Hand-over note after the customer visit

The customer is a toy brand that sells only online. They want a battery toy robot for children of three and over that walks and shows its gears turning in head and chest. It swings its arms, flashes lamps, plays a tune and fires one dart of about 1 g from an arm. The child poses the arms by hand, and they must stay put. Gears must be easy to see, but out of reach.

They expect 100,000 a year, sold at about 25 euros, so we have 6 euros ex works without cells.

- **Size:** 250 mm high and 190 mm wide with the arms down. It ships in their present carton, 220 wide, 280 high and 130 mm deep inside.
- **Mass:** 390 g with cells.
- **Supply:** three AA cells (IEC LR6, 14.5 x 50.5 mm), 4.5 V, drawing 1.6 W on average. The cells must need a tool to reach.
- **Walking:** a metre of table or hard floor in 40 seconds.
- **Standing:** it must not fall on a 10 degree slope, whatever the arms' pose.
- **Dart:** under 0.08 J, and too big for the small-parts cylinder of ISO 8124-1. A child loads it with no more than 8 N.

Returns eat their margin. Most come from three things: children hold the legs while the toy runs, they pull a limb sideways (allow 30 N), and parents put cells in backwards. None of these may damage it. It must also survive a 1 m drop in its carton.

Indoor use only. Processes and suppliers are open.

The designer's answer:

**What walking and pulling ask**

1. **Load on the drive.** With friction of 0.3, a 390 g toy needs 0.3 x 0.39 x 9.81 = 1.15 N at a foot. On a 70 mm leg that is 0.08 N m at the hip. I rate the crank at 0.025 N m (worked out in 4).
2. **Load on the limbs.** A 30 N sideways pull at the sole acts 104 mm below the hip, which makes 3.1 N m.

**One motor for legs, arms and gears**

3. **One motor does everything.** A second one for the display gears would add 17 g and its own wiring and driver. The cost, mass and power aims all speak against it. I take a common 130 motor wound for 6 V and run it on 4.5 V.
4. **The crank is slow and short.** Two eccentrics with 3.2 mm throw run in slots 22.6 mm from the hip axis. The legs rock asin(3.2/22.6) = 8.1 degrees each way, in opposition. The crank needs 2 x 0.08 x 3.2/22.6 = 0.023 N m.
5. **Worm first, then spurs.** A worm on a 25-tooth wheel and two 2:1 stages give 100:1, so about 7,500 rpm becomes 75. Spurs alone, at 4:1 a stage, would need four stages. The worm also holds the legs when power is off. With two thirds of the power lost, the motor gives 0.025/100/0.33 = 0.76 mN m.
6. **A clutch for held legs.** The last gear drives the crank through ten sloping face teeth under a 9 N spring. It slips at 0.045 to 0.065 N m, above the walking load and about half the motor's stall. The controller also stops a stalled motor after a second.

**A shuffle with level soles**

7. **Each leg is a parallelogram.** A rigid leg would tilt the sole 8.1 degrees and lift one end of the 66 mm wheelbase by 9.3 mm. So a second bar hangs 15 mm behind the hip and is pinned 15 mm behind the ankle.
8. **Ratchet rollers turn rocking into travel.** Each roller's axle floats 1.2 mm. When the foot pushes back, the roller meets a fixed tooth and grips; when the foot moves forward, it rolls.
9. **The rear rollers sit 31 mm behind the seam.** The cells put the centre of mass about 2.7 mm behind the seam and 125 mm up (estimates). That gives atan(28.3/125) = 12.8 degrees, and 11 once the legs' play is taken up. Rollers at 20 mm would give under 8.
10. **The hip pin is 5 mm hardened bolt steel.** Bosses on the gearbox carry it close to the thighs. Alone, it sees 3,120/12.3 = 254 MPa from the sideways pull.

**Gears to look at, not to touch**

11. **A clear front cover, with an opaque inner body behind the gears.** The inner body hides motor and wires and carries six gears on posts. The cover's pins and tubes keep them there, so they need no fasteners.
12. **The train is driven from the gearbox.** A crown gear turns the 37-tooth chest gear at 37.5 rpm. From there, module 1 gears drive two side gears, an idler, neck, chin and the left eye, whose lobes turn the right eye. They are moulded in colour, because painting would cost more.

**Arms that swing, pose and get pulled**

13. **The legs swing the arms.** A pin on each leg bar works a rocker 22 mm below the shoulder, for 13 degrees forward and 11.5 back. No further gears are needed.
14. **A sprung 12-tooth detent holds the pose.** It clicks at 0.16 to 0.2 N m. The arm's own weight gives about 0.047 x 9.81 x 0.05 = 0.023 N m. The left arm has stops because wires pass through its pivot; the right one turns all round.
15. **A guide backs up the short shoulder bearing.** The bearing in the case is only 2.65 mm long. A rib of the rear shell therefore runs just outside each rocker. At 30 N the fork is estimated to move out 1.4 mm of the 2.3 mm it engages.

**A weak dart, too long for the small-parts cylinder**

16. **A 12 mm stroke.** The spring's rate is about 0.21 N/mm. It pushes with 4.5 N cocked and 1.9 N at the end, so it gives up about 3.2 N x 12 mm = 0.04 J.
17. **A 72 mm dart.** The longest diagonal in the cylinder is √(57.1² + 31.7²) = 65 mm. The dart can be pushed 1.2 mm past its catch, so a finger is enough to cock it.

**Cells, board and wires**

18. **The cells lie in the back behind a door with hooks and a captive screw.** The slide switch works only the gates of two MOSFETs, which cut the rail and block reversed cells. A resettable fuse guards against shorts.
19. **Four plugs of 2, 3, 4 and 6 ways meet the board**, so none fits a wrong socket. Slit ribs keep the supply wires off the rockers. The fist lamp's pair runs through the hollow shoulder pivots, gripped in a silicone sleeve.

**Making 100,000 a year**

- **Shells, feet and armour:** injection-moulded ABS, walls about 1.6 mm, drafted and parted on their seams. Foot and worm need side slides.
- **Gearbox gears:** moulded acetal and nylon in turn, so unlike plastics run together.
- **Display gears:** moulded ABS, with acetal for the idler and the side gears.
- **Rockers, detents, eccentrics, rollers, clutch rings, plunger and catch:** moulded acetal. **Board:** FR4.
- **Leg bars:** moulded nylon. **Parallel bars:** moulded ABS. **Dart:** moulded polypropylene. **Tyres:** moulded TPE.
- **Crank shaft:** sawn from drawn hexagon bar, with turned grooves. **Pins:** steel wire, knurled where pressed.
- **Contacts:** stamped from 0.2 mm spring strip. **Springs:** coiled stainless wire.
- **Bought:** motor, speaker, switch, lamps, connectors, E-clips, roller axles, the door screw's washer, the wire sleeve, and 34 screws of one size, 2.3 x 8.
- Foot, sole, rocker, detent, eccentric and parallel bar each serve both sides from one design.

**Putting it together, and opening it again**

1. Press bush and dog on the crank shaft over spring and clutch gear. Lay motor and gears in one gearbox half and close it. Fit eccentrics and clips, then press in the hip and hanger pins.
2. Build the feet, close the leg halves over their bars, slide the legs on, and clip them through the open thighs.
3. Build both arms, close the armour over their pivots and press on the rockers.
4. Fit contacts, switch and speaker in the rear shell. Solder the two cell leads to the end contacts, then fit the board.
5. Lay in the gearbox with its legs, hook in the shoulders, and plug in the leads.
6. Add the inner body with its lamps and idler, then the other display gears from back to front, then the cover with six screws from behind.
7. Put in the cells and close the door.

For service, the same six screws free the cover, and all the display gears but the idler then lift off.

**Against the brief**

- **Functions:** met in layout; sound and lamps to be tested.
- **Arms stay put:** to be tested; the click's 0.16 N m is well above the weight's 0.023, and above the 0.12 of weight and a press on the fire button together.
- **Gears visible and out of reach:** met; all the display gears are behind the cover.
- **Size:** met, 250 mm high and 189 mm wide with the arms down.
- **Carton:** met if the toy is packed with its left arm one click back. With that fist forward, the depth is about 100 mm in mid-stride and 125 mm at full stride; the longer heels that the slope asks for make that 110 and 135 mm, and the second is too deep. With the arm back only the feet count, at most 89 + 10 + 2 x 70 x sin 8.1° = 119 mm of the 130 inside.
- **Mass, 390 g:** missed. I estimate 195 + 70 + 2 x 59 + 2 x 47 = 477 g. The crank then needs 0.028 N m, above its rating but below the clutch's slip. The 87 g too much is a fifth of all but the cells, more than thinner walls can safely save, so I ask the buyer whether 500 g will do, which leaves some room for the longer heels and my guesses; the motor must then be tested at that load.
- **Three AA cells, tool to open:** met.
- **1.6 W average:** to be tested. With tune and lamps on, it draws up to 0.7 A x 4.5 V = 3.2 W, so it misses while they run. The controller must play and flash in short bursts; the draw of walking alone has to be measured to set their length, and must itself be under 1.6 W.
- **A metre in 40 s:** to be tested; about 28 mm a turn gives 35 mm/s, or 29 s.
- **10 degree slope:** missed with the right arm level behind and the left one click back. That moves the centre of mass back by 47 x 50 x (1 + sin 30°)/477 = 7.4 mm and up by about 6, so I estimate that it tips backward at atan((125 x tan 11° - 7.4)/131) = 7.4 degrees; with the arms down it is 11. The rear rollers must go 10 mm further back, in longer heels, for about atan((16.9 + 10)/131) = 11.6 degrees.
- **Held legs:** to be tested; the clutch is set to slip first.
- **30 N sideways:** to be tested. The short shoulder bearing is the weak spot.
- **Reversed cells:** blocked by design; to be tested.
- **Dart:** energy met, about 0.04 J of the 0.08 allowed. Length met, 72 mm against the cylinder's 65. Loading met, 4.8 N at full push plus the catch's light rub, against 8 N.
- **1 m drop:** to be tested.
- **6 euros:** not costed; the quotes have to be added up before moulds are ordered. One motor, moulded-in colour, shared pieces and one screw size serve it.

**Open points**

The model that follows doesn't have these changes yet.

- **Hold up its release:** heels and rear rollers, the buyer's answer on mass, the motor's test and draw in walking at that mass, the tests of held legs, sideways pull and drop, and the costing, as each may alter moulds.
- **Can follow later:** the bursts of tune and lamps, which are only programming.

design.py (build123d, millimetres) builds the pieces and their assembly, and ends with product, the parts list, where each made piece names the folder of its shop programs. Its other words: bodies: what moves as one, the first standing still; joins: how the copies of a body hold; joints: a tree, each at 0 in the pose drawn; stops: copies that meet at the end of a range; loops: pins that close a linkage; couples: gears, screws, belts and cables; followers: pushed along until they touch; rolls: how it runs on the floor; springs: their two ends; cables: drawn only; order: each copy with the way it comes from, and how far; show: about six seconds of the product at work; along: threaded on before the wire is fixed; yearly: how many are made in a year; spec: the ratings, loads, sizes and flows of such a product; drives: what moves each axis; tools: tool points with their payload. Part 1 of 4:

FILE: design.py
"""Walking gear robot toy with a clear case and a dart launcher.

One 130 motor drives a crank through a worm and two spur stages (100:1). Two eccentrics rock the legs, the leg bars
swing the arms, and a crown gear turns the display gears. The shells are drawn where they sit (x to the robot's left,
y to its back, z up from the floor) and for the left side; the right side is their mirror image.
"""
import functools
import math
from bisect import bisect
from itertools import accumulate

from build123d import *


CUT = Mode.SUBTRACT
FRONT, REAR, INNER, OUTER = -1, 1, -1, 1

# ---- Mouldings and their screws
WALL = 1.6
RIB = 1.3
DRAFT, SHUT_OFF = 1, 3  # degrees; the second where steel shuts on steel
PRESS, GLUE = 0.04, 0.05  # interference of a pressed seat, which is also keyed or knurled; play of a cemented one
SCREW_D, SCREW_LENGTH, PILOT_D, SCREW_CLEAR = 2.3, 8, 1.85, 2.5  # tapping screws
BOSS_D, SPIGOT_D, WELL_D, WELL_OUTSIDE = 4.3, 4, 5, 7.4
SPIGOT, SCREW_SEAT = 1.2, 2.7  # a boss enters the other half by SPIGOT; the screw's head bears SCREW_SEAT from the seam

# ---- Axes
HEAD_Z, SHOULDER_Z, CHEST_Z, HIP_Z, ANKLE_Z = 213.5, 160, 141, 104, 34
LEG_LENGTH = HIP_Z - ANKLE_Z
HIP_Y, LINK_Y = -7, 8  # hip and ankle lie ahead of the centre of mass and the parallel bar behind it, so the weight takes up their play
HIP, HANGER, ANKLE, LINK = (HIP_Y, HIP_Z), (LINK_Y, HIP_Z), (HIP_Y, ANKLE_Z), (LINK_Y, ANKLE_Z)
FOOT_X = 29.5
HIP_D, HANGER_D, PIN_D, PLAY = 5, 4, 3, 0.12  # the pins of hip, parallel bar and foot, and their play
HIP_PIN, HANGER_PIN, ANKLE_PIN, LINK_PIN = 65, 56, 45, 36  # their lengths
HIP_CLIP_X, HIP_GROOVE, HIP_CLIP_D, HIP_CLIP_T = 25.1, 4, 9, 0.7  # DIN 6799 E-clips hold the legs on
ARM_DIP = 18  # the arm is posed about an axis square to the armour's outer face
ARM_X, ARM_Z = 56.7, 154
ARM_SEAT = Pos(ARM_X, 0, ARM_Z) * Rot(0, 90 + ARM_DIP, 0)  # its z points outward along that axis

# ---- Gearbox
GEAR_M, GEAR_LASH = 0.5, 0.07
WHEEL_T, PINION_T, MIDDLE_T, CLUTCH_T, CROWN_PINION_T, CROWN_T = 25, 11, 22, 44, 10, 40
WORM_R, WORM_LENGTH = 2.75, 9.5
THROW, ECCENTRIC_D, JOURNAL_D = 3.2, 12.4, 6
SHAFT_AF, SHAFT_LENGTH = 3, 45
CLIP_X, CLIP_GROOVE, CLIP_D, CLIP_T, CLIP_ROOM = 20.8, 2.3, 6, 0.6, 0.2  # DIN 6799 E-clips keep the eccentrics on, with end room under each
AXLE_D, GEAR_PIN, GEAR_PIN_X = 2, 30.5, -13.8
BOX_X, BOX_WALL, TOWER_X, TAIL_X = 16.5, 1.4, 11.8, 6.8
PAD_X, PIN_BOSS_X, PIN_BOSS_WALL = 17.2, (3.8, 11.2), 1.8  # the end of the crank's bearings; the ends and the wall of the bosses round hip and hanger pin
BOX_FRONT, BOX_BACK = -13.7, 17.2
TRAIN_X = 11.8, 14.6  # the faces of the spur gears
DOG_X, DOG_R, DOG_TEETH, DOG_DEPTH, DOG_LAND = (13.5, 14.9), (5.7, 7.9), 10, 0.7, 0.15  # flange, radii and ramps of 25 degrees: it slips at 0.045 to 0.065 N m
CLUTCH_WEB, SPIGOT_R = DOG_X[0] - DOG_DEPTH - WALL, 3.3  # the clutch gear's face for the spring, and the spigot that it turns and slides on


def polar(centre, radius, angle):
    return centre[0] + radius * math.cos(math.radians(angle)), centre[1] + radius * math.sin(math.radians(angle))


MIDDLE_WAY, WHEEL_WAY = 110, 55  # from crank to middle gear, and from there to the worm wheel, in the y-z plane
CRANK_Z = CHEST_Z - GEAR_M * (MIDDLE_T + CLUTCH_T) / 2 * math.sin(math.radians(MIDDLE_WAY))
CRANK = 0, CRANK_Z
MIDDLE = polar(CRANK, GEAR_M * (MIDDLE_T + CLUTCH_T) / 2, MIDDLE_WAY)
WHEEL = polar(MIDDLE, GEAR_M * (MIDDLE_T + PINION_T) / 2, WHEEL_WAY)
MOTOR_Y = WHEEL[0] + GEAR_M * WHEEL_T / 2 + WORM_R
MOTOR_Z = 155  # the can's front face; the shaft points down
MOTOR_D, MOTOR_FLATS, MOTOR_LENGTH, MOTOR_BOSS, MOTOR_TAB = 20.1, 15.1, 25, 6.1, 6.6  # 130 can
CROWN_Y, CROWN_BACK, CROWN_AF = MIDDLE[0] - GEAR_M * CROWN_PINION_T / 2, 2, 3.8  # the crown's pitch plane, its disc's far face, and its hexagon
BOX_SCREWS = [(0.7, HIP_Z), (10.5, 138), (-3.7, 162)]
LUG_X, LUG_Y, LUG_Z, LUG_T = 19, 9.3, 150, 2
BAR_X, BAR_T, ARM_PIN, ARM_PIN_D = 17.8, 2.6, (0, 138), 4  # the leg bar's inner face and thickness; its arm pin's place and diameter
ROCKER_X, ROCKER_T = 21.3, 2.4
CRANK_WAY = math.degrees(math.atan2(CRANK_Z - HIP_Z, -HIP_Y))  # from hip to crank: the line of the leg bar's slot
CRANK_TURN = CRANK_WAY - 90
HIP_SWING = math.degrees(math.asin(THROW / math.dist(HIP, CRANK)))
ARM_PIN_ENDS = [polar(HIP, math.dist(HIP, ARM_PIN), math.degrees(math.atan2(ARM_PIN[1] - HIP_Z, -HIP_Y)) + swing) for swing in (HIP_SWING, -HIP_SWING)]
ARM_SWING = [math.degrees(math.atan2(y, SHOULDER_Z - z)) for y, z in ARM_PIN_ENDS]

# ---- Display gears: module 1
CHEST_T, SIDE_T, IDLER_T, NECK_T, NECK_PINION_T, CHIN_T, EYE_PINION_T, LOBES = 37, 15, 10, 23, 10, 27, 13, 8
SHOW_M, SHOW_LASH, SHOW_T, SHOW_GAP = 1, 0.15, 2.9, 0.4
FACE_Y, CHEST_Y = -13, -16.3  # the inner body's front, behind the rear and the front plane
POST_D, POST_BORE, PINION_W, CHEST_HUB = 5.4, 5.6, 3.2, 1.4
CHEST = 0, CHEST_Z
RIGHT_WAY, LEFT_WAY, CHIN_WAY = 143, 32, 74.5
RIGHT_SIDE, LEFT_SIDE = (polar(CHEST, SHOW_M * (CHEST_T + SIDE_T) / 2, way) for way in (RIGHT_WAY, LEFT_WAY))
NECK = 0, 176.3
CHIN = polar(NECK, SHOW_M * (NECK_PINION_T + CHIN_T) / 2, CHIN_WAY)
EYE_X, EYE_DISC_D, EYE_DISC_T, EYE_PEG_R = 13.5, 21, 1.3, 8.8
LOBE_R = 11, 15.75  # root and tip
EYE_Z = CHIN[1] + math.sqrt((SHOW_M * (CHIN_T + EYE_PINION_T) / 2) ** 2 - (EYE_X - CHIN[0]) ** 2)
RIGHT_EYE, LEFT_EYE = (-EYE_X, EYE_Z), (EYE_X, EYE_Z)
IDLER_LOW, IDLER_HIGH, NECK_RISE = SHOW_M * (CHEST_T + IDLER_T) / 2, SHOW_M * (NECK_T + IDLER_T) / 2, NECK[1] - CHEST_Z
IDLER = polar(CHEST, IDLER_LOW, 90 - math.degrees(math.acos((IDLER_LOW**2 + NECK_RISE**2 - IDLER_HIGH**2) / (2 * IDLER_LOW * NECK_RISE))))
GEAR_FACE = CHEST_Y - SHOW_GAP - SHOW_T
POSTS = [(NECK, FACE_Y, GEAR_FACE), (CHIN, FACE_Y, CHEST_Y + 0.1), (RIGHT_EYE, FACE_Y, GEAR_FACE + 0.3), (LEFT_EYE, FACE_Y, GEAR_FACE + 0.3),
         (RIGHT_SIDE, CHEST_Y, GEAR_FACE), (LEFT_SIDE, CHEST_Y, GEAR_FACE)]  # place, foot and top
HOOD_Y, IDLER_PIN = GEAR_FACE - SHOW_GAP, (1.9, 0.8, 5.6)  # the underside of the hood over the idler; its pin's head radius, head height and length
LAMPS = [(0, 222, FACE_Y), (-12.5, 163.5, CHEST_Y), (23.5, 142.3, CHEST_Y - 3)]  # place and seat; the last stands on a turret, which keeps its leads 3 mm off the rocker

# ---- Case. Rows are z, half width, front depth, rear depth, fullness
TORSO = [(83, 8, 20, 20, 4), (89, 10.4, 20.5, 20.3, 4.5), (95, 13.8, 21, 20.8, 5), (104, 21.5, 22, 22, 5), (113, 29, 23, 23, 5), (121, 30.3, 24.5, 24, 5),
         (127, 32, 26.5, 25, 5.5), (135, 34.2, 27.5, 26, 6), (146, 34.7, 27.5, 26, 6), (185, 34.7, 27.5, 26, 6)]
TORSO_SIDE = [(0, 85.2), (15.5, 85.7, 8), (30, 106), (30, 163, 12), (18, 181.8, 12), (0, 182.4)]  # rounds off crotch and shoulders
HEAD_R, HEAD_FRONT, HEAD_BACK = 35, 25.5, 22
NECK_W, NECK_DEPTH = 19, 23.5
EAR = 28, 39, 225.5, 244
EAR_DEPTH, STUB_D, STUB_R, STUB_WAY = 5.5, 9, 43, -20
CREST_WAYS = 63, 90, 117, 202
FLANK_RIB_X, FLANK_RIBS = (25.3, 30), (*range(132, 150, 2), *range(166, 179, 2))  # fine ribs down the cover's flanks and over its shoulders
BUCKLE_Z, BUCKLE_D, DIMPLE = 114.5, 10, (15.6, 137.5)
LUG_SCREW = 34.3, 213
CASE_SCREWS = [(s * x, z) for x, z in (LUG_SCREW, (27.3, 175.3), (25, 119)) for s in (1, -1)]  # put in from behind
THIGH_X, THIGH_Y, WAIST_Z = 10.25, 17.2, 115.3  # the openings for the thighs
KEEPER_X, KEEPER_Y, KEEPER_Z, WIRE_D = 23.4, 13, 142, 0.9  # slit ribs keep the supply's wires off the rockers
GUIDE_X, GUIDE_Y = (ROCKER_X + ROCKER_T + 0.25, 33.5), -5  # the rockers' guides: their edge, their root in the flank, and their nose
BODY_PEGS = [(s * x, z) for x, z in ((21.5, 230), (19.3, 171.5)) for s in (1, -1)]
PEG_D, CHEST_RIM = 2.6, -9
TRUNNION_D, TRUNNION_AF, TRUNNION_BORE, BEARING_X = 12, 9, 6.4, (32.75, 35.4)

# ---- Battery bay for three IEC LR6 (AA) cells, 14.5 x 50.5, and the electrics
CELL_PITCH, CELL_LENGTH = 14.8, 50.3
BAY_X, BAY_Z, BAY_FLOOR, BAY_BACK = 22.3, (124, 181), 18.8, 33.9
CELL_Y = BAY_FLOOR + 7.25
HUMP_Z = 115.5, 190
DOOR_SCREW_Z, HOOK_X, HOOK_Z = 185.5, 7, 119
WASHER_D, WASHER_T = 4.5, 0.4  # keeps the door's screw captive
STRIP_T, TAIL_W, TAIL_LENGTH, BASE_W, BASE_H = 0.2, 3, 4.2, 8, 2.2
TAIL_BEND = 4 * STRIP_T  # inside radius: the hard strip's tail is bent over the rounded edge of its slit
LEAF_W, LEAF_FOLD, LEAF_LENGTH, LEAF_TIP, LEAF_BEND, LEAF_RISE, LEAF_TURN = 6, 13.2, 5.8, 1.5, 1.2, 5.5, 40
LEAF_PRELOAD = 12  # degrees that a cell presses a leaf back: about 1.5 N on the shortest cell, 3 N on the longest
BRIDGE_LEAVES, END_LEAVES = (-CELL_PITCH / 2, CELL_PITCH / 2), (0,)
BOARD_W, BOARD_H, BOARD_R, BOARD_T, BOARD_Y, BOARD_Z, BOARD_HOLE_X = 46, 28, 2, 1.6, 11.6, 205, 19.5
PLUG_PITCH, PLUG_ROW, PLUG_PIN, PLUG_FLOOR, SOCKET_H, PLUG_H = 2, -10, 0.5, 1.6, 6, 8  # JST PH, top entry, in a row along the board's lower edge
PLUGS = {  # each has its own number of ways, so that it fits one socket only: its place along the row, and what the ways carry
    "Lamp": (-16.3, ["lamp 2", "lamp 1", "lamp 3", "lamps' return"]), "Motor": (-6.9, ["motor-", "motor+"]),
    "Supply": (4.5, ["minus", "speaker-", "speaker+", "switch return", "switch", "plus"]), "Fist": (16.9, ["lamp 4+", "empty", "lamp 4-"])}
WAYS = {way: x + (k - (len(ways) - 1) / 2) * PLUG_PITCH for x, ways in PLUGS.values() for k, way in enumerate(ways)}
SPEAKER_Z, SPEAKER_Y = 222, HEAD_BACK - WALL - 1
SWITCH_X, SWITCH_Y, SWITCH_Z = 27.3, 7.4, 131
SWITCH_L, SWITCH_W, SWITCH_PITCH, SWITCH_TRAVEL = 8.5, 3.7, 2.5, 2
LED_D, LEAD_X = 3, 1.25
SPEAKER_D, SPEAKER_H, SPEAKER_RIM, SPEAKER_RIM_H = 28, 5, 2, 0.6  # over all, and its gasket
SPEAKER_TRAY, SPEAKER_FLOOR, SPEAKER_CUP, SPEAKER_VENT = 2.6, 22, 13.5, 2.2  # the basket's depth; diameters of its floor, magnet cup and vents

# ---- Legs. Rows are z, half depth, inner x, outer x, fullness outside and inside
LEG_SPLIT = 26
LEG = [(30, 22, 8.2, 50.8, 3.6, 3.6), (39, 21.3, 8.5, 50.3, 3.5, 3.5), (48, 19, 9.4, 48, 3.2, 3.2), (57, 17, 10.9, 44.7, 3, 3), (66, 15.5, 12, 41.2, 2.7, 2.8),
       (76, 15.5, 11.9, 39.9, 2.6, 2.9), (87, 15.5, 11.5, 39.2, 2.6, 3.2), (97, 15.5, 11.5, 38.6, 2.5, 4), (104, 15, 11.5, 37.4, 2.4, 4),
       (109, 13.8, 11.5, 35, 2.3, 4), (113.5, 11.5, 11.5, 30.8, 2.2, 4)]
KNEE_Z, KNEE_D, KNEE_X = 75.5, 13.5, (7.7, 43.9)
SHIN_GROOVES = 43.3, 54
ANKLE_D, ANKLE_IN, ANKLE_OUT, ANKLE_BEVEL = 21, 20.1, 25, 1.3  # the boss's inner edge is bevelled to clear the foot
LEG_SCREWS = [(-14.3, 49), (14.3, 49), (0, KNEE_Z)]
HUB_X = 15.6, HIP_CLIP_X - 0.1  # the ends of the leg bar's hub
LINK_X, LINK_T = 21.6, 3.8  # the parallel bar's inner face and thickness
THIGH_TILT = 5  # degrees that the thigh's hidden top falls toward the back, where it rises most in a stride

# ---- Feet. Rows are z, half width, toe, heel, widest line
SOLE_Z, FOOT_Z = (1.6, 3.2), 5  # the sole's floor, and its rim
FOOT = [(FOOT_Z, 23.9, -48, 40.8, -12), (10.5, 23.6, -45.6, 39.8, -12), (16, 23.1, -40.3, 36.5, -11), (20.5, 21.9, -34, 32, -9), (24.5, 19.6, -29, 27, -6),
        (28, 18.9, -24.5, 22.6, -4), (32, 18.2, -19.7, 18.3, -1), (37, 16.3, -16.8, 16.2, 0), (41, 14, -14.3, 14, 0)]
FOOT_FULL = 3.2, 2.75  # heel, toe
ROLLER_Y, ROLLER_D, TYRE_W, TYRE_SEAT, TYRE_BORE = (-35, 31), 12, 8, 8.2, 7.8  # the rear rollers stand behind the cells, so that it doesn't fall backward
RATCHET_R, RATCHET_T, RATCHET_TEETH, FLOAT, ROLLER_PIN = 5.25, 2, 10, 1.2, 20
SOLE_SCREWS = [(15, -27), (-16, 11.5)]

# ---- Shoulders and arms
ARMOUR_X = 35.9
ARMOUR_RINGS = [((34.5, 176.5), (34.5, 141)), ((37.2, 180.3), (37, 138.2)), ((42.5, 182), (40.6, 137)), ((49, 182), (44.4, 136.7)), ((55.3, 179.8), (48, 136.9)),
                ((60.2, 175.3), (50.7, 137.7)), ((63.5, 169), (53.3, 139.6))]  # circles, by their top and bottom
ARMOUR_BANDS = [[(36.4, 36.4, 20.5), (37.6, 37.4, 23), (41, 39.6, 23.7), (53, 46.8, 23.7), (56.6, 48.8, 22), (57.4, 49.6, 17.5)],
                [(41.7, 38.2, 22), (43.2, 38.9, 25.5), (44.4, 39.8, 25.9), (51, 45, 25.9), (52.2, 46, 25.5), (53.5, 47.2, 22)]]  # ellipses: x at top and bottom, half height
ARMOUR_SCREWS = [(45.5, 175.3), (42.5, 143.6)]
INSET = [(39.3, 169.5, 4.5), (39.3, 149.5, 2), (43.8, 145.3, 0.8), (48.6, 149.5, 3), (53.3, 164.5, 4), (50.5, 169.5, 3)]
INSET_R, INSET_RIBS = (21.8, 23.6), [(45.9, 5.1, 12), (45.2, 4.3, -6), (44.3, 3.2, -23)]  # ribs: x, half width, angle
PIVOT_D, STEM_D, STEM_END, PIVOT_BORE, PIVOT_FLANGE = 11, 7.4, -13.8, 4.4, (-2, -4.1)
DETENT_TEETH, DETENT_R, DETENT_LIFT, DETENT_ROOT, DETENT_BACK, SPRING_SEAT = 12, (8.3, 10.5, 10.8), 1.1, -5.5, -6.8, -14.6  # radii of teeth and rim
KEY_W, KEY_R, STOP_R = 3, 11.2, 14.5  # the armour's ribs that key the detent, and the left arm's stop
ARM_RANGE = [-31, 181]  # the left arm's, in degrees forward from hanging; the right has no wires, and clicks all round
ELBOW_X, ELBOW_Z, ARM_END = 68.3, 126.3, 136
UPPER_ARM = [(128, 60, 76.6, 8.3), (136, 60, 76.4, 8.3), (141, 58.8, 75.4, 8.4), (147, 56.5, 73.2, 8.6), (154, 54, 69.8, 8.8), (160, 53, 66.2, 8), (164.5, 53, 62.8, 6)]
UPPER_ARM_SCREW = 64.5, 147.5
GUN_X = 68.8
GUN_SCREWS = [UPPER_ARM_SCREW, (GUN_X - 10.5, 99), (GUN_X + 10.5, 99)]
GUN_END, MUZZLE_Z, PRONG_Z, PRONG_R, MUZZLE_D = 88, 83.4, 74.7, 7.9, 23.6
FLANGE_Z = GUN_END + 2.2, GUN_END + 4.4  # the muzzle's flange
BUTTON_Z, BUTTON_D, BUTTON_TRAVEL, CATCH_T = 112.5, 5.2, 1.2, 2
DART_TIP, DART_LENGTH = 62, 72  # drawn loaded, with its head clear of the prongs; too long for the small-parts cylinder of ISO 8124-1
DART_HEAD, DART_FINS, FIN_T = 12, 6, 1.2  # across its head and its fluted shaft
DART_D, DART_NECK, STROKE, OVERTRAVEL = 4.2, 2.8, 12, 1.2  # its round tail; it can be pushed in so far past the catch
BARREL_D, BARREL_Z, THROAT = 9, BUTTON_Z - CATCH_T / 2 - 0.15, 3  # the barrel ends under the catch, in a throat that centres the tail
PLUNGER_D, PLUNGER_FLANGE, CUP_D = 8.8, 1.4, 6.6
STOP_Z = BUTTON_Z + CATCH_T / 2 + 0.2 + RIB  # the rib that the plunger lands on
GUN_SEAT_Z = STOP_Z + STROKE + PLUNGER_FLANGE + 10
FOREARM_PITCH, FIST_ROLL = 29.5, 13
ELBOW = Pos(ELBOW_X, 0, ELBOW_Z) * Rot(FOREARM_PITCH, 0, 0)  # the left forearm runs along its -y
FOREARM = [(-15, 16.5, 17.8, -13.8, 20.5), (8, 17.3, 19, -14.8, 22.8), (18, 17.2, 18.8, -15, 22.8), (28, 16.4, 17.6, -15.2, 21.2), (39.5, 15.3, 15.5, -15, 17.5)]  # along, below, above, inner, outer
WRIST, WRIST_R = 35.5, 13.2
FOREARM_SCREWS = [(-5, -9), (-26, 7)]
SHIELD_Z, SHIELD_STUD = -7, (17.8, -59)
PEDESTAL_X, PEDESTAL_Y, PEDESTAL_Z, PEDESTAL_T = 16.5, (-29.5, -13.5), 1, 2  # the channel that carries the shield: its end, sides, top and wall
FIST_LAMP = 55.5

# ---- Coil springs: wire, outside diameter, active coils, free and fitted length
CATCH_END, CATCH_SPRING_Z = 7, BUTTON_Z - 0.6
CLUTCH_SPRING = 0.9, 11.4, 6, 36, DOG_X[0] + CLUTCH_WEB
DETENT_SPRING = 1, 14.4, 2, 13, DETENT_BACK - SPRING_SEAT
LAUNCH_SPRING = 0.55, 8, 9, 31, GUN_SEAT_Z - STOP_Z - STROKE - PLUNGER_FLANGE
CATCH_SPRING = 0.3, 3.4, 7, 9.5, 7.5


# ---- Forms that many pieces share. "x", "y" or "z" names the axis along which a form runs, with places across it as (y, z), (x, z) or (x, y)
def level(axis, height):
    return {"x": Plane.YZ.offset(height), "y": Plane.XZ.offset(-height), "z": Plane.XY.offset(height)}[axis]


def rect(u0, u1, v0, v1, radius=0):
    return [(u, v, radius) for u, v in ((u0, v0), (u1, v0), (u1, v1), (u0, v1))]


def both(half):
    """A symmetric outline from its half."""
    return [*half, *((-c[0], *c[1:]) for c in half[::-1] if c[0])]


def polygon(sides, flats, centre=(0, 0), turn=0):
    return [polar(centre, flats / 2 / math.cos(math.pi / sides), turn + 360 * k / sides) for k in range(sides)]


def outline(corners, inset=0):
    """A closed wire through corners (u, v) or (u, v, radius), moved inward by inset."""
    points = [Vector(*c[:2]) for c in corners]
    hand = math.copysign(1, sum(a.cross(b).Z for a, b in zip(points, points[1:] + points[:1])))
    ends = []
    for k, corner in enumerate(corners):
        come, go = (points[k] - points[k - 1]).normalized(), (points[(k + 1) % len(points)] - points[k]).normalized()
        turn = math.atan2(come.cross(go).Z, come.dot(go))
        at = points[k] + Vector(-come.Y - go.Y, come.X + go.X) * (hand * inset / (1 + math.cos(turn)))
        if len(corner) > 2 and corner[2]:
            radius = max(corner[2] - inset * math.copysign(1, turn * hand), 0.2)
            reach = radius * math.tan(abs(turn) / 2)
            ends.append((at - come * reach, at + (go - come).normalized() * (radius / math.cos(turn / 2) - radius), at + go * reach))
        else:
            ends.append((at,))
    edges = []
    for here, after in zip(ends, ends[1:] + ends[:1]):
        if len(here) > 1:
            edges.append(Edge.make_three_point_arc(*here))
        edges.append(Edge.make_line(here[-1], after[0]))
    return Wire(edges)


def tiers(axis, corners, *steps):
    """An outline drawn along the axis through steps (height, inset): drafted walls and bevels."""
    return Solid.make_loft([level(axis, height) * outline(corners, inset) for height, inset in steps], ruled=True)


def slab(axis, corners, start, end, draft=DRAFT, inset=0):
    """An outline extruded from start to end, narrowing by the draft (widening if that is negative)."""
    if not draft:
        return Solid.extrude(Face(level(axis, start) * outline(corners, inset)), level(axis, end).origin - level(axis, start).origin)
    return tiers(axis, corners, (start, inset), (end, inset + abs(end - start) * math.tan(math.radians(draft))))


def turned(axis, centre, profile):
    """A profile of corners (radius, height[, corner radius]) revolved about the axis through centre."""
    way = Vector(*(float(axis == a) for a in "xyz"))
    origin = level(axis, 0).from_local_coords(centre)
    out = level(axis, 0).x_dir * 0.6 + level(axis, 0).y_dir * 0.8
    return Solid.revolve(Face(Plane(origin, x_dir=out, z_dir=out.cross(way)) * outline(profile)), 360, Axis(origin, way))


def rod(axis, centre, diameter, start, end, draft=0.5):
    """A pin, boss or hole of that diameter at start, narrowing toward end by the draft (widening if that is negative)."""
    return turned(axis, centre, [(0, start), (diameter / 2, start), (diameter / 2 - abs(end - start) * math.tan(math.radians(draft)), end), (0, end)])


def bearing(axis, centre, diameter, start, end):
    """A bore, narrowest in its middle, where two core pins meet."""
    mouth = diameter / 2 + abs(end - start) / 2 * math.tan(math.radians(0.5))
    return turned(axis, centre, [(0, start), (mouth, start), (diameter / 2, (start + end) / 2), (mouth, end), (0, end)])


def lead_in(axis, centre, diameter, mouth, way, size=0.4):
    """The chamfer at the mouth of a hole that runs that way from it."""
    return turned(axis, centre, [(0, mouth - way * 0.05), (diameter / 2 + size + 0.05, mouth - way * 0.05), (diameter / 2 - 0.1, mouth + way * (size + 0.1)), (0, mouth + way * (size + 0.1))])


def beside(axis, seam, side):
    """All that lies on one side of a seam."""
    return slab(axis, rect(-300, 300, -300, 300), seam, seam + 300 * side, 0)


def boss(axis, centre, seam, side, depth=40):
    """The boss that a screw bites in, in the half on that side."""
    return rod(axis, centre, BOSS_D, seam - side * 2, seam + side * depth, -0.5)


def spigot(axis, centre, seam, side):
    """The boss's end, which enters the other half and sets it."""
    return turned(axis, centre, [(r, seam - side * h) for r, h in ((0, 0), (SPIGOT_D / 2, 0), (SPIGOT_D / 2, SPIGOT - 0.3), (SPIGOT_D / 2 - 0.3, SPIGOT), (0, SPIGOT))])


def pilot(axis, centre, seam, side, depth):
    return rod(axis, centre, PILOT_D, seam - side * (SPIGOT + 1), seam + side * depth)


def well_tube(axis, centre, seam, side, depth=40):
    """The tube round a screw's well, in the half on that side."""
    return rod(axis, centre, WELL_OUTSIDE, seam - side * 2, seam + side * depth, -0.5)


def well(axis, centre, seam, side, depth=40):
    """The socket for the boss's spigot, the screw's hole, and the well for its head."""
    socket = SPIGOT_D / 2 + 0.08
    steps = [(0, -1), (socket + 0.3, -1), (socket + 0.3, 0), (socket, 0.3), (socket, SPIGOT), (SCREW_CLEAR / 2, SPIGOT), (SCREW_CLEAR / 2, SCREW_SEAT),
             (WELL_D / 2, SCREW_SEAT), (WELL_D / 2 + depth * math.tan(math.radians(0.6)), depth), (0, depth)]
    return turned(axis, centre, [(r, seam + side * h) for r, h in steps])


def screw_ribs(axis, places, seam, side, head_side):
    return [(well_tube if side == head_side else boss)(axis, at, seam, side) for at in places]


def screwed(shell, axis, places, seam, side, head_side, depths):
    """The half with its wells cut, or with its spigots and pilot holes."""
    with BuildPart() as half:
        add(shell)
        if side == head_side:
            add([well(axis, at, seam, side) for at in places], mode=CUT)
        else:
            add([spigot(axis, at, seam, side) for at in places])
            add([pilot(axis, at, seam, side, depth) for at, depth in zip(places, depths)], mode=CUT)
    return half.part


def section(x, y0, y1, z0, z1, n, mid, slope, side, dip=0):
    """The outline across X at x: y0 to y1 wide at height mid, z0 to z1 high. n: 2 an ellipse, 6 nearly square, (above, below) if they differ.
    Both halves lean in from mid by slope, the draft; their crowns lie back from x by dip."""
    y, half, edges = (y0 + y1) / 2, (y1 - y0) / 2, []
    for high, power in zip((z1 - mid, z0 - mid), n if isinstance(n, tuple) else (n, n)):
        lean = min(slope * abs(high), 0.6 * half)
        turns = [k * math.pi / 400 for k in range(401)]
        rise = [abs(math.sin(t)) ** (2 / power) if 0 < k < 400 else 0 for k, t in enumerate(turns)]
        fine = [(y + (half - lean * r) * math.copysign(abs(math.cos(t)) ** (2 / power), math.cos(t)), mid + high * r) for t, r in zip(turns, rise)]
        run = [0, *accumulate(math.dist(a, b) for a, b in zip(fine, fine[1:]))]
        spots = [(bisect(run, s := run[-1] * k / 12) - 1, s) for k in range(1, 12)]
        points = [fine[0], *([a + (b - a) * (s - run[i]) / (run[i + 1] - run[i]) for a, b in zip(fine[i], fine[i + 1])] for i, s in spots), fine[-1]]
        ways = [Vector(0, -lean, way * high).normalized() * (run[-1] / 12) for way in (1, -1)]
        edges.append(Edge.make_spline([Vector(x - dip * ((p[1] - mid) / high) ** 2, *p) for p in points], ways, parameters=list(range(13)), scale=False))
    return Wire([edges[side < 0], Edge.make_line((x, y0, mid), (x, y1, mid))] if side else edges)


def rounded(s, depth, how):
    """Rows that close the end s over depth: a "dome", or a barrel about "y"."""
    x, y0, y1, z0, z1, n, mid = s
    y, out = (y0 + y1) / 2, []
    for f in (0.12, 0.2, 0.3, 0.4, 0.5, 0.6, 0.7, 0.8, 0.87, 0.93, 0.97, 0.99, 1):
        fy = f if how == "dome" else 1
        out.append((x + depth * (1 - math.sqrt(1 - f * f)), y + (y0 - y) * fy, y + (y1 - y) * fy, mid + (z0 - mid) * f, mid + (z1 - mid) * f, n, mid))
    return out


def even(rows):
    """Rows at even steps, on curves that pass through the given ones and never overshoot them."""
    flat = [(*r[:5], *(r[5] if isinstance(r[5], tuple) else (r[5], r[5])), r[6]) for r in rows]
    steps = [math.hypot(b[0] - a[0], max(abs(v - u) for u, v in zip(a[1:5], b[1:5]))) for a, b in zip(flat, flat[1:])]
    rates = [[(v - u) / h for u, v in zip(a, b)] for a, b, h in zip(flat, flat[1:], steps)]
    slopes = [rates[0], *([2 * p * q / (p + q) if p * q > 0 else 0 for p, q in zip(a, b)] for a, b in zip(rates, rates[1:])), rates[-1]]
    out, count = [], max(round(sum(steps) / 5), 14)
    for i in range(count):
        s, k = i * sum(steps) / (count - 1), 0
        while k < len(steps) - 1 and s > steps[k]:
            s, k = s - steps[k], k + 1
        t, h = s / steps[k], steps[k]
        r = [(1 + 2 * t) * (1 - t) ** 2 * a + t * (1 - t) ** 2 * h * p + t * t * (3 - 2 * t) * b + t * t * (t - 1) * h * q for a, b, p, q in zip(flat[k], flat[k + 1], slopes[k], slopes[k + 1])]
        out.append((*r[:5], (r[5], r[6]), r[7]))
    return out


def laid(rows, wall, start, end):
    if wall:
        slope = lambda k, i: (rows[min(k + 1, len(rows) - 1)][i] - rows[max(k - 1, 0)][i]) / (rows[min(k + 1, len(rows) - 1)][0] - rows[max(k - 1, 0)][0])
        rows = [(r[0], *(r[i] + wall * math.hypot(1, slope(k, i)) * (1 if i % 2 else -1) for i in range(1, 5)), *r[5:]) for k, r in enumerate(rows)]
    for way, how in ((1, start), (-1, end)):
        first, rest = (rows[0], rows[1:]) if way > 0 else (rows[-1], rows[-2::-1])
        first = (first[0] + way * (wall if how else -0.3 * (wall > 0)), *first[1:])
        rows = ((rounded(first, way * max(how[0] - wall, 1), how[1]) if how else [first]) + rest)[::way]
    return even(rows)


def body(rows, at, wall=0.0, side=0, start=None, end=None, draft=1.5):
    """A smooth solid along at's X through rows (x, y0, y1, z0, z1, n, mid); start and end (depth, how) close it. side gives only what lies above or
    below mid. With a wall it is the room inside, which runs past the seam and past open ends; a negative wall gives the skin of raised panels."""
    rows = [(*r[:6], r[6] - side * (wall > 0)) for r in laid(rows, wall, start, end)]
    near = [(rows[max(k - 1, 0)], rows[min(k + 1, len(rows) - 1)]) for k in range(len(rows))]
    steep = [min(math.hypot(1, max(abs(b[1] - a[1]), abs(b[2] - a[2])) / (b[0] - a[0])), 4) for a, b in near]
    return Solid.make_loft([at * section(*r, math.tan(math.radians(draft)) * s, side) for r, s in zip(rows, steep)])


def band(rows, at, side, *steps):
    """A ring round the body through those rows, ruled through steps (x, how far it stands proud, dip)."""
    rows, wires = even(rows), []
    for x, proud, dip in steps:
        a, b = next(pair for pair in zip(rows, rows[1:]) if pair[1][0] > x)
        mix = lambda u, v: u + (v - u) * (x - a[0]) / (b[0] - a[0])
        sizes = [mix(a[k], b[k]) + proud * (-1) ** k for k in range(1, 5)]
        wires.append(at * section(x, *sizes, tuple(map(mix, a[5], b[5])), a[6], math.tan(math.radians(1.5)), side, dip))
    return Solid.make_loft(wires, ruled=True)


UPRIGHT = Plane((0, 0, 0), x_dir=(0, 0, 1), z_dir=(0, 1, 0))  # rows run up, and the halves are front and rear
SIDEWAYS = Plane((0, 0, 0), x_dir=(0, 0, 1), z_dir=(1, 0, 0))  # rows run up, and the halves are inner and outer
FORWARD = Plane((0, 0, 0), x_dir=(0, -1, 0), z_dir=(1, 0, 0))  # rows run forward, and the halves are inner and outer


def raised(skin, *prisms):
    """The panels of a larger skin that lie in the prisms."""
    return [panel for prism in prisms for panel in (skin & prism).solids()]


def sunk(skin, *prisms):
    """The grooves, down to a smaller skin, that lie in the prisms."""
    return [groove for prism in prisms for groove in (prism - skin).solids()]


def mirrored(piece):
    with BuildPart() as other:
        add(piece)
        mirror(about=Plane.YZ, mode=Mode.REPLACE)
    return other.part


def gear_outline(module, teeth, lash):
    """20 degree involute teeth, each thinner by lash; one points along +x."""
    pitch = module * teeth / 2
    base, root, tip = pitch * math.cos(math.radians(20)), pitch - 1.25 * module, pitch + 0.95 * module
    involute = lambda r: math.tan(math.acos(base / r)) - math.acos(base / r)
    half = lambda r: math.degrees((math.pi * module / 2 - lash) / (2 * pitch) + involute(pitch) - involute(r))
    low = max(base, root + 0.25 * module)
    flank = [(root, half(low) * (0.9 if teeth < 14 else 1)), *((r, half(r)) for r in (low, (low + tip) / 2, tip))]
    edges = []
    for k in range(teeth):
        up, down = ([polar((0, 0), r, 360 * k / teeth + way * a) for r, a in flank] for way in (-1, 1))
        edges += [Edge.make_line(*up[:2]), Edge.make_three_point_arc(*up[1:]), Edge.make_line(up[3], down[3]), Edge.make_three_point_arc(*down[:0:-1]),
                  Edge.make_line(down[1], down[0]), Edge.make_line(down[0], polar((0, 0), root, 360 * (k + 1) / teeth - flank[0][1]))]
    return Face(Wire(edges))


def in_mesh(driver, teeth, angle, follower, its_teeth):
    """The angle of a follower whose teeth lie in its driver's gaps."""
    way = math.degrees(math.atan2(follower[1] - driver[1], follower[0] - driver[0]))
    return way + 180 + 180 / its_teeth + (way - angle) * teeth / its_teeth


def face_teeth(count, inner, outer, root, tip, land, turn=0):
    """A ring of radial V teeth that stand from z = root to z = tip; land is the share of a pitch that is flat at each tip, and between two teeth."""
    teeth = []
    for k in range(count):
        ends = []
        for r in (inner, outer):
            foot, top = (r * math.tan(math.pi / count * share) for share in (1 - land, land))
            ends.append(level("x", r) * outline([(-foot, root), (foot, root), (top, tip), (-top, tip)]))
        teeth.append(Rot(0, 0, turn + 360 * k / count) * Solid.make_loft(ends, ruled=True))
    return teeth


# ---- Case and inner body
@functools.cache
def torso_body(side, wall=0):
    rows = [(z, -half, half, -front, rear, n, 0) for z, half, front, rear, n in TORSO]
    return body(rows, UPRIGHT, wall, side) & slab("x", both(TORSO_SIDE), -50, 50, 0, wall)


def hump_outline():
    """The cells' hump, with a tab for the door's screw and one for its hooks."""
    side, bottom, top = BAY_X + 2.2, BAY_Z[0] - 1.8, BAY_Z[1] + 2.2
    return both([(12, HUMP_Z[0], 2.5), (13, bottom, 1), (side, bottom, 2), (side, top, 2), (9, top, 1), (7.5, HUMP_Z[1], 2.5)])


def case_bodies(side, wall=0):
    """Torso, neck and head of the front or the rear half, and the rear half's hump."""
    seam, r = -side * (wall > 0), HEAD_R - wall
    if side == FRONT:
        dome = [(r - 0.6, wall - HEAD_FRONT + 3.5, 7 - wall), (13, wall - HEAD_FRONT, 60), (0, wall - HEAD_FRONT)]
    else:
        dome = [(r - 0.6, HEAD_BACK - wall, 9 - wall), (0, HEAD_BACK - wall)]
    depth = NECK_DEPTH if side == FRONT else HEAD_BACK - 0.6
    bodies = [torso_body(side, wall), turned("y", (0, HEAD_Z), [(0, seam), (r, seam), *dome]),
              tiers("y", rect(-NECK_W, NECK_W, 163, 197, 6), (seam, wall), (side * (depth - 3), wall + 0.4), (side * (depth - wall), wall / 2 + 2.6))]
    if side == REAR:
        bodies.append(slab("y", hump_outline(), seam, BAY_BACK - wall, 0.7, wall))
    return bodies


def boss_notch(pin, diameter, way, play=0.15):
    """The notch, running that way along y from the seam, by which a wall of the crotch is pushed over the gearbox's boss round that pin."""
    r, start = diameter / 2 + PIN_BOSS_WALL + play, -2 * way
    flare = abs(pin[0] + way * r - start) * math.tan(math.radians(SHUT_OFF))
    return slab("x", [(start, HIP_Z - r - flare), (pin[0] + way * r, HIP_Z - r, r - 0.1), (pin[0] + way * r, HIP_Z + r, r - 0.1), (start, HIP_Z + r + flare)], -12, 12, 0)


def case_notches(side):
    """Where thighs, shoulders, the gearbox's bosses and the switch slider pass the seam."""
    cuts = [slab("y", rect(s * THIGH_X, s * 45, 70, WAIST_Z), -side, side * THIGH_Y, SHUT_OFF) for s in (1, -1)]
    cuts.append(rod("x", (0, SHOULDER_Z), TRUNNION_D + 0.25, -40, 40, 0))
    if side == FRONT:
        return [*cuts, boss_notch(HIP, HIP_D, FRONT)]
    return [*cuts, boss_notch(HANGER, HANGER_D, REAR), slab("y", rect(28, 40, SWITCH_Z - 3.3, SWITCH_Z + 3.3), -1, 3.2, SHUT_OFF)]


def ear_cells(side, wall):
    """The ears and the stub, which are hollow beside the head's wall."""
    seam = -side * (wall > 0)
    ears = [tiers("y", rect(s * EAR[0], s * EAR[1], *EAR[2:], 0.8), (seam, wall), (side * (EAR_DEPTH - 2), wall + 0.1), (side * (EAR_DEPTH - wall), wall / 2 + 1.2)) for s in (1, -1)]
    stub = turned("x", (0, 0), [(0, 30), (STUB_D / 2 - wall, 30), (STUB_D / 2 - wall, STUB_R - wall, 0.8), (0, STUB_R - wall)])
    return [*ears, (Pos(0, 0, HEAD_Z) * Rot(0, -STUB_WAY, 0) * stub) & beside("y", seam, side)]


def case_skin(side):
    belt = both([(40, 120), (40, WAIST_Z - 2.6), (10, WAIST_Z - 2.4), (0, WAIST_Z - 5.9)])
    panels = [rect(-18.5, -4.4, 150.3, 161, 2), rect(-18.5, 8.7, 139.8, 148.3, 1.5), rect(-18.5, 8.7, 126.5, 137.8, 2.5),
              [(-2.4, 150.3, 1), (10.7, 150.3, 1.5), (10.7, 129, 1), (20.5, 129, 1.5), (20.5, 160.5, 4), (-2.4, 160.5, 1.5)]]
    with BuildPart() as skin:
        add(case_bodies(side))
        add(raised(torso_body(side, -0.7), slab("y", belt, -side, side * 32)))
        if side == FRONT:
            add(raised(torso_body(side, -0.7), *(tiers("y", p, (-24, -0.4), (-27.3, -0.35), (-28.5, 0.45)) for p in panels)))
            add(raised(torso_body(side, -1.1), *(slab("y", rect(x - 0.6, x + 0.6, 114.4, 118.6), -19.5, -27) for s in (1, -1) for x in range(8 * s, 25 * s, 3 * s))))  # the belt's ribs
            add(raised(torso_body(side, -0.45), *(slab("y", rect(s * FLANK_RIB_X[0], s * FLANK_RIB_X[1], z - 0.5, z + 0.5), -12, -29) for s in (1, -1) for z in FLANK_RIBS)))
            add(raised(torso_body(side, -1.2), rod("y", (0, BUCKLE_Z), BUCKLE_D, -20, -27, 2)))
            add(raised(torso_body(side, -1.6), *(slab("y", rect(-2.6, 2.6, z - 0.55, z + 0.55, 0.4), -22, -27) for z in (BUCKLE_Z - 1.3, BUCKLE_Z + 1.3))))
            add(rod("y", DIMPLE, 2.6, -27.6, -29, -30), mode=CUT)
        add(ear_cells(side, 0))
        add([rod("y", polar((0, HEAD_Z), HEAD_R - 2.5, way), 8, 0, side * 13, 3) for way in CREST_WAYS])
        for s in (1, -1):
            add(tiers("y", rect(s * 30, s * 38.3, LUG_SCREW[1] - 4, LUG_SCREW[1] + 4, 1), (0, 0), (side * 6, 0.1), (side * 7.5, 0.8)))
            add(slab("y", [(s * 25, 181.4), (s * 33, 181.4), (s * 33, 184.2, 0.6), (s * 28.5, 184.2, 2)], 0, side * 9, 2))  # epaulette
            add(turned("x", (0, SHOULDER_Z), [(0, s * 33.5), (8.7, s * 33.5), (8.5, s * (BEARING_X[1] - 0.1)), (TRUNNION_D / 2 - 1, s * BEARING_X[1]), (0, s * BEARING_X[1])]) & beside("y", 0, side))
    return skin.part


def case_half(side, ribs):
    """The hollow half; ribs rise from its wall."""
    with BuildPart() as room:
        add(case_bodies(side, WALL))
        add(sunk(rod("y", (0, HEAD_Z), 2 * HEAD_R, -10, 10, 0), *ear_cells(side, WALL)))
        for rib in (*ribs, *(slab("y", rect(s * (THIGH_X - 1.3), s * 20, 84, HIP_Z + 6.8), -side, side * 30, -0.5) for s in (1, -1))):  # the crotch's side walls steady the gearbox's tail
            add(rib, mode=CUT)
    with BuildPart() as half:
        add(case_skin(side))
        add(room, mode=CUT)
        add(case_notches(side), mode=CUT)
    return half.part


def make_front_cover():
    gear_face = GEAR_FACE - SHOW_GAP
    ribs = [boss("y", at, 0, FRONT) for at in CASE_SCREWS]
    ribs += [slab("y", rect(x, 1.5 * x, z - 1.7, z + 1.7), 1, -30, -0.5) for x, z in CASE_SCREWS[-2:]]  # tie the lowest bosses to the waist
    ribs += [rod("y", at, 8.6, gear_face, -40, -1) - rod("y", at, 6.2, 0, -40, 0.6) for at in (NECK, RIGHT_SIDE, LEFT_SIDE)]  # these tubes and pins keep the gears in place
    ribs += [rod("y", polar(CHIN, 3.9, CHIN_WAY + way), 2, CHEST_Y - 0.1, -40, -1) for way in (90, -90)]
    ribs += [rod("y", at, 3, gear_face - proud, -40, -1) for at, proud in ((RIGHT_EYE, EYE_DISC_T), (LEFT_EYE, EYE_DISC_T), (CHEST, CHEST_HUB))]
    ribs += [slab("y", shape, FACE_Y - 0.05, -30, -0.5) for shape in (rect(-0.6, 0.6, 241.5, 250), rect(23.2, 27, 174.7, 175.9), rect(-27, -23.2, 174.7, 175.9))]  # hold the inner body on its pegs
    return screwed(case_half(FRONT, ribs), "y", CASE_SCREWS, 0, FRONT, REAR, (6.1, 6.1, 14, 14, 14, 14))


def bay_openings():
    """What the rear shell shows from behind: the bay, the slits for the contacts' tails, the door's windows and pilot, the speaker's grille."""
    cuts = [slab("y", rect(-BAY_X, BAY_X, *BAY_Z, 0.5), BAY_FLOOR, BAY_BACK + 1, -0.6), rod("y", (0, DOOR_SCREW_Z), PILOT_D, BAY_BACK + 0.5, BAY_BACK - 7.2),
            rod("y", (0, DOOR_SCREW_Z), WASHER_D + 0.2, BAY_BACK - WASHER_T - 0.1, BAY_BACK + 1, -3)]
    back = BAY_FLOOR - WALL
    for end, way in zip(BAY_Z, (1, -1)):
        slit = [(BAY_FLOOR + 0.5, end), (BAY_FLOOR + 0.5, end + way), (back - 0.1, end + way), (back - 0.1, end - way), (back, end - way), (back, end, TAIL_BEND)]
        cuts += [slab("x", slit, x - TAIL_W / 2, x + TAIL_W / 2, 0) for x in (-CELL_PITCH, 0, CELL_PITCH)]
    cuts += [slab("y", rect(s * HOOK_X - 2.7, s * HOOK_X + 2.7, HOOK_Z, HOOK_Z + 3.4), BAY_BACK + 1, BAY_BACK - WALL, 0) for s in (1, -1)]
    grille = [(0, SPEAKER_Z), *(polar((0, SPEAKER_Z), r, 360 * k / n) for r, n in ((4.6, 6), (9.2, 12)) for k in range(n))]
    return cuts + [rod("y", at, 2.9, HEAD_BACK + 1, HEAD_BACK - WALL, 0) for at in grille]


def switch_holder():
    """The switch is glued into it; a slot lets its wires out."""
    with BuildPart() as holder:
        add(slab("y", rect(SWITCH_X - 3.1, 40, SWITCH_Z - 5.5, SWITCH_Z + 5.5), SWITCH_Y - 3.3, 30, -0.5))
        chamfer(holder.edges().group_by(Axis.Y)[0].sort_by(Axis.X)[0], 0.5)  # leads the rocker's fork past it
        add(slab("y", rect(SWITCH_X - SWITCH_W / 2, SWITCH_X + SWITCH_W / 2, SWITCH_Z - SWITCH_L / 2, SWITCH_Z + SWITCH_L / 2), 0, SWITCH_Y, 0, -GLUE / 2), mode=CUT)
        add([slab("y", rect(SWITCH_X - 1.7, SWITCH_X + 1.8, SWITCH_Z - 3.8, SWITCH_Z + 3.8), 0, 31, 0.5), slab("y", rect(20, SWITCH_X, SWITCH_Z - 2.2, SWITCH_Z + 2.2), 0, 31, 0.5)], mode=CUT)
    return holder.part


def wire_keeper(s):
    rib = slab("y", rect(s * (KEEPER_X - 1.9), s * 40, KEEPER_Z - RIB / 2, KEEPER_Z + RIB / 2), KEEPER_Y, 30, -0.5)
    return rib - slab("y", rect(s * KEEPER_X - WIRE_D / 2, s * KEEPER_X + WIRE_D / 2, KEEPER_Z - 2, KEEPER_Z + 2), BAY_FLOOR - WALL - 0.8, KEEPER_Y - 1, -0.5)


def rocker_guide(s):
    """The keeper's rib runs on outside the rocker and past the seam, and holds the fork on its pin when the arm is pulled sideways."""
    edge, root = GUIDE_X
    rib = slab("y", rect(s * edge, s * root, KEEPER_Z - RIB / 2, KEEPER_Z + RIB / 2), KEEPER_Y, GUIDE_Y, 0.5)
    plan = [(edge - 1, KEEPER_Y), (edge - 1, GUIDE_Y + 2), (edge + 1, GUIDE_Y), (edge + 4, GUIDE_Y), (root - 1.5, 0), (root + 1, 0), (root + 1, KEEPER_Y)]  # the nose leads the rocker in, and clears the cover
    return rib & slab("z", [(s * x, y) for x, y in plan], KEEPER_Z - RIB, KEEPER_Z + RIB, 0)

def make_rear_shell():
    ribs = [well_tube("y", at, 0, REAR) for at in CASE_SCREWS]
    ribs += [slab("y", rect(x, 1.5 * x, WAIST_Z - 2, z + WELL_OUTSIDE / 2 - 0.2), -1, 30, -0.5) for x, z in CASE_SCREWS[-2:]]  # tie the lowest wells to the waist
    ribs.append(slab("y", rect(-BAY_X - 1.8, BAY_X + 1.8, BAY_Z[0] - 1.4, BAY_Z[1] + 1.4), BAY_FLOOR - WALL, 40, -0.5))  # round the bay
    ribs.append(slab("y", rect(-2.2, 2.2, BAY_Z[1], HUMP_Z[1] - 1), BAY_BACK - 8.5, 40, -0.5))  # for the door's screw
    for s in (1, -1):  # gusseted bosses carry the gearbox
        gusset = [level("y", y) * outline(rect(s * LUG_X - w, s * LUG_X + w, LUG_Z - h, LUG_Z + h)) for y, w, h in ((LUG_Y + LUG_T + 0.6, 0.6, 1.8), (BAY_FLOOR - 1, 0.7, 6))]
        ribs += [rod("y", (s * LUG_X, LUG_Z), BOSS_D, LUG_Y + LUG_T, 30, -0.5), Solid.make_loft(gusset, ruled=True), wire_keeper(s)]
    for s in (1, -1):  # gusseted bosses carry the board, and ribs behind its lower edge take the plugs' push
        x, edge = s * BOARD_HOLE_X, BOARD_Z - BOARD_H / 2
        gusset = [level("y", y) * outline(rect(x - w, x + w, BOARD_Z - h, BOARD_Z + h)) for y, w, h in ((BOARD_Y + 0.6, 0.55, 1.8), (HEAD_BACK - 1, 0.65, 6))]
        ribs += [rod("y", (x, BOARD_Z), BOSS_D, BOARD_Y, 30, -0.5), Solid.make_loft(gusset, ruled=True), slab("y", rect(s * 7, s * 15, edge + 0.4, edge + 1.5), BOARD_Y, 30, -0.5)]
    ribs += [rod("y", at, 4.8, 0, 30, -0.5) for at in BODY_PEGS]
    ribs.append(turned("y", (0, SPEAKER_Z), [(12.1, 30), (12, SPEAKER_Y), (14.1, SPEAKER_Y), (14.15, SPEAKER_Y - 2), (15.6, SPEAKER_Y - 2), (15.8, 30)]))  # seat for a 28 mm speaker
    with BuildPart() as shell:
        add(case_half(REAR, [*ribs, switch_holder()]))
        add([rocker_guide(s) for s in (1, -1)])
        guide_edges = shell.edges().filter_by_position(Axis.Z, KEEPER_Z - RIB, KEEPER_Z + RIB).filter_by_position(Axis.Y, 1, 30)
        fillet([edge for edge in guide_edges if abs(edge.center().X) > GUIDE_X[0] + 2], 0.5)  # the guides' roots in the flanks
        add([well("y", at, 0, REAR) for at in CASE_SCREWS], mode=CUT)
        add([rod("y", (s * LUG_X, LUG_Z), PILOT_D, LUG_Y, LUG_Y + SCREW_LENGTH + 0.52) for s in (1, -1)], mode=CUT)
        add([rod("y", (s * BOARD_HOLE_X, BOARD_Z), PILOT_D, BOARD_Y - 1, HEAD_BACK - WALL) for s in (1, -1)], mode=CUT)
        add([turned("y", at, [(0, -1), (1.7, -1), (1.7, -0.1), (PEG_D / 2 + 0.08, 0.3), (1.2, 17), (0, 17)]) for at in BODY_PEGS], mode=CUT)
        add(bay_openings(), mode=CUT)
    return shell.part


def make_battery_door():
    plate = [(x, max(z, HOOK_Z - 0.4), radius / 2 + 0.5) for x, z, radius in hump_outline()]
    with BuildPart() as door:
        add(tiers("y", plate, (BAY_BACK, 0.5), (BAY_BACK + 1, 0.52), (BAY_BACK + WALL, 1)))
        lip = BAY_BACK - WALL - 0.1
        hook = [(BAY_BACK + 0.5, HOOK_Z + 0.12), (lip, HOOK_Z + 0.1), (lip, HOOK_Z - 0.8), (lip - 0.3, HOOK_Z - 1.4), (lip - 1.2, HOOK_Z - 1.4), (lip - 1.2, HOOK_Z + 1.5), (BAY_BACK + 0.5, HOOK_Z + 1.55)]
        add([slab("x", hook, s * HOOK_X - 2.5, s * HOOK_X + 2.5, 0) for s in (1, -1)])
        add(rod("y", (0, DOOR_SCREW_Z), SCREW_CLEAR, BAY_BACK - 1, BAY_BACK + 3, 0), mode=CUT)
        add([slab("y", rect(-8, 8, z, z + 1.4, 0.5), BAY_BACK + 1, BAY_BACK + WALL + 0.5, 3) for z in (166, 169, 172)])  # thumb grip
    return door.part


INNER_SHOULDERS = both([(29.5, 150), (29.5, 171, 1), (24.3, 171.8, 1), (24.3, 176.5, 1), (16, 176.5, 1), (16, 196)])
INNER_CHEST = both([(15.8, 111.5, 1), (16.2, 120.5, 0.8), (19.5, 121.5, 1), (24.7, 131, 3), (29.8, 146, 6), (29.8, 168, 1.5)])


def inner_bodies(wall=0):
    """Head, shoulders, chest and crotch of the inner body. Chest and shoulders are shallow, to clear the links behind them."""
    rim, back = (1, 1) if wall else (-0.3, CHEST_RIM)
    inset = wall - (back - CHEST_RIM) * math.tan(math.radians(DRAFT))
    head = turned("y", (0, HEAD_Z), [(0, rim), (32 - wall, rim), (31.7 - wall, FACE_Y + wall, 2.5 - wall), (0, FACE_Y + wall)])
    scallops = [rod("y", (s * LUG_SCREW[0], LUG_SCREW[1]), 9.6 + 2 * wall, 2, -20, -1) for s in (1, -1)]
    return [head.cut(*scallops), slab("y", INNER_SHOULDERS, back, FACE_Y + wall, inset=inset), slab("y", INNER_CHEST, back, CHEST_Y + wall, inset=inset),
            tiers("y", both([(8.5, 88.2, 4), (8.9, 116)]), (rim, wall), (-11, wall + 0.2), (CHEST_Y + wall, wall / 2 + 2))]


def idler_pocket():
    return rod("y", IDLER, SHOW_M * (IDLER_T + 2) + 1.3, FACE_Y + 2, HOOD_Y, SHUT_OFF)


def inner_openings():
    """Where the inner body's walls make way for gearbox, leg bars and idler."""
    return [slab("y", rect(-40, 40, 110.3, 132.2), 2, CHEST_Y + WALL, SHUT_OFF), slab("y", rect(-20, 20, HIP_Z, 114), 2, HIP_Y, SHUT_OFF), boss_notch(HIP, HIP_D, FRONT, 0.3), idler_pocket()]


def lamp_turret(wall=0):
    x, z, seat = LAMPS[-1]
    return rod("y", (x, z), 4.2, CHEST_Y + 2, seat + WALL, 1) if wall else rod("y", (x, z), 6.6, CHEST_Y + 0.5, seat, 2)


def make_inner_body():
    motifs = [((-10.5, 235), FACE_Y), ((10.5, 235), FACE_Y), ((-15.3, 194.2), FACE_Y), ((0, 116), CHEST_Y)]
    rings = [((23, 202.5), FACE_Y, 2.5), ((-10.5, 120.5), CHEST_Y, 2), ((10.5, 120.5), CHEST_Y, 2)]
    tips = [rod("y", at, SHOW_M * (teeth + 2) + 0.6, CHEST_Y + 3, -30, -1) for at, teeth in ((CHEST, CHEST_T), (NECK, NECK_T), (LEFT_SIDE, SIDE_T + 2))]
    with BuildPart() as core:
        add(inner_bodies())
        add(rod("y", IDLER, 15.9, FACE_Y + 0.5, HOOD_Y - 1.4, 1).cut(*tips))  # hood over the idler
        add(lamp_turret())
        add([*inner_bodies(WALL), lamp_turret(WALL)], mode=CUT)
        add(inner_openings(), mode=CUT)
        add(rod("y", IDLER, 4.6, HOOD_Y - 0.5, HOOD_Y - 3.4, 1))
        add(rod("y", IDLER, AXLE_D - 0.03, HOOD_Y + 1, HOOD_Y - 2.5, 0), mode=CUT)
        for at, floor, top in POSTS:
            add([rod("y", at, 6.8, floor + 0.5, floor - SHOW_GAP, 0), rod("y", at, POST_D, floor, top)])
            add([rod("y", at, 3, floor + WALL + 0.1, top + 2, 1), slab("y", rect(at[0] - 3.5, at[0] + 3.5, at[1] - 0.5, at[1] + 0.5), top - 1, top + 0.9, 0)], mode=CUT)
        for at, floor in motifs:  # embossed gears
            add(slab("y", [polar(at, r, 45 * k + a) for k in range(8) for r, a in ((3.5, -18), (5.3, -5), (5.3, 5), (3.5, 18))], floor + 0.05, floor - 0.6, 25))
            add(rod("y", at, 4.8, floor - 0.7, floor - 0.05, 40), mode=CUT)
        for at, floor, r in rings:
            add(turned("y", at, [(r - 0.9, floor + 0.05), (r, floor + 0.05), (r - 0.25, floor - 0.3), (r - 0.65, floor - 0.3)]))
        add([slab("y", rect(s * 12.8, s * 15.3, z - 0.45, z + 0.45), FACE_Y + 0.05, FACE_Y - 0.3, 25) for z in (177.5, 179, 180.5) for s in (1, -1)])  # the neck's ribs
        add([slab("y", rect(s * 8, s * 14.5, 112.8, 116.8, 0.8), CHEST_Y + 0.05, CHEST_Y - 0.5, 35) for s in (1, -1)])  # the belt's blocks
        add([slab("y", rect(s * x - 1.3, s * x + 1.3, 169.5, 175, 0.9), FACE_Y + 0.05, FACE_Y - 0.6, 40) for x in (17.5, 21.5) for s in (1, -1)])
        add(slab("y", both([(4.4, 93.6, 1.2), (5.4, 96, 1.2), (3.4, 102, 1.2), (2.2, 103), (2.2, 108.5)]), CHEST_Y + 0.05, CHEST_Y - 0.8, 40))
        add([turned("y", at, [(0, FACE_Y + 1), (2, FACE_Y + 1), (1.85, 0), (PEG_D / 2, 0), (PEG_D / 2, 2.8), (1, 3.2), (0, 3.2)]) for at in BODY_PEGS])  # pegs into the rear shell
        add(rod("y", CHEST, 5.15, -10, -20, 0), mode=CUT)
        add([rod("y", (x, z), LED_D + GLUE, floor + 3, floor - 1, 0) for x, z, floor in LAMPS], mode=CUT)  # sockets for 3 mm LEDs
    return core.part


def make_switch_slider():
    with BuildPart() as slider:
        with BuildSketch():
            RectangleRounded(4.6, 5.4, 0.8)
            with Locations((5, 0)):
                RectangleRounded(7.6, 3.3, 0.8)
            Rectangle(1.5 - PRESS, 2 - PRESS, mode=CUT)  # on the switch's lever
        extrude(amount=2.9)
    return slider.part


# ---- Legs and feet
LEG_ROWS = [(z, -half, half, inner, outer, (n_out, n_in), LEG_SPLIT) for z, half, inner, outer, n_out, n_in in LEG]


@functools.cache
def leg_body(side, wall=0):
    return body(LEG_ROWS, SIDEWAYS, wall, side)


def leg_top():
    """The thigh is open under the waist, and cut lower beside the gearbox."""
    cut = slab("y", [(5, 109.3), (17, 109.8), (23, 112.5), (LEG_SPLIT, 112.7), (40, 112.1), (40, 120), (5, 120)], -30, 30, 0)
    return cut.rotate(Axis((0, *HIP), (1, 0, 0)), -THIGH_TILT)


def leg_arch():
    """The arch over the foot."""
    return slab("y", [(5, 5), (5, 30.2), (10.5, 31), (18.5, 38, 9), (LEG_SPLIT, 38.8), (40, 38.1, 9), (48.5, 31), (55, 30.2), (55, 5)], -30, 30, 0)


def knee_room():
    return rod("x", (0, KNEE_Z), KNEE_D - 3.6, LEG_SPLIT, KNEE_X[1] - WALL, 1)


def ankle_pockets(side):
    """The ankle boss is cored from inside, round the hole for the ankle pin."""
    start, end = FOOT_X + side * (ANKLE_IN - 3), FOOT_X + side * (ANKLE_OUT - WALL)
    return [rod("x", (0, ANKLE_Z), 15.2, start, end, 1.5) - rod("x", ANKLE, PIN_D + 3, start - side, end + side, -1), rod("x", ANKLE, PIN_D + PLAY + 0.08, start, FOOT_X + side * (ANKLE_PIN / 2 + 0.4))]
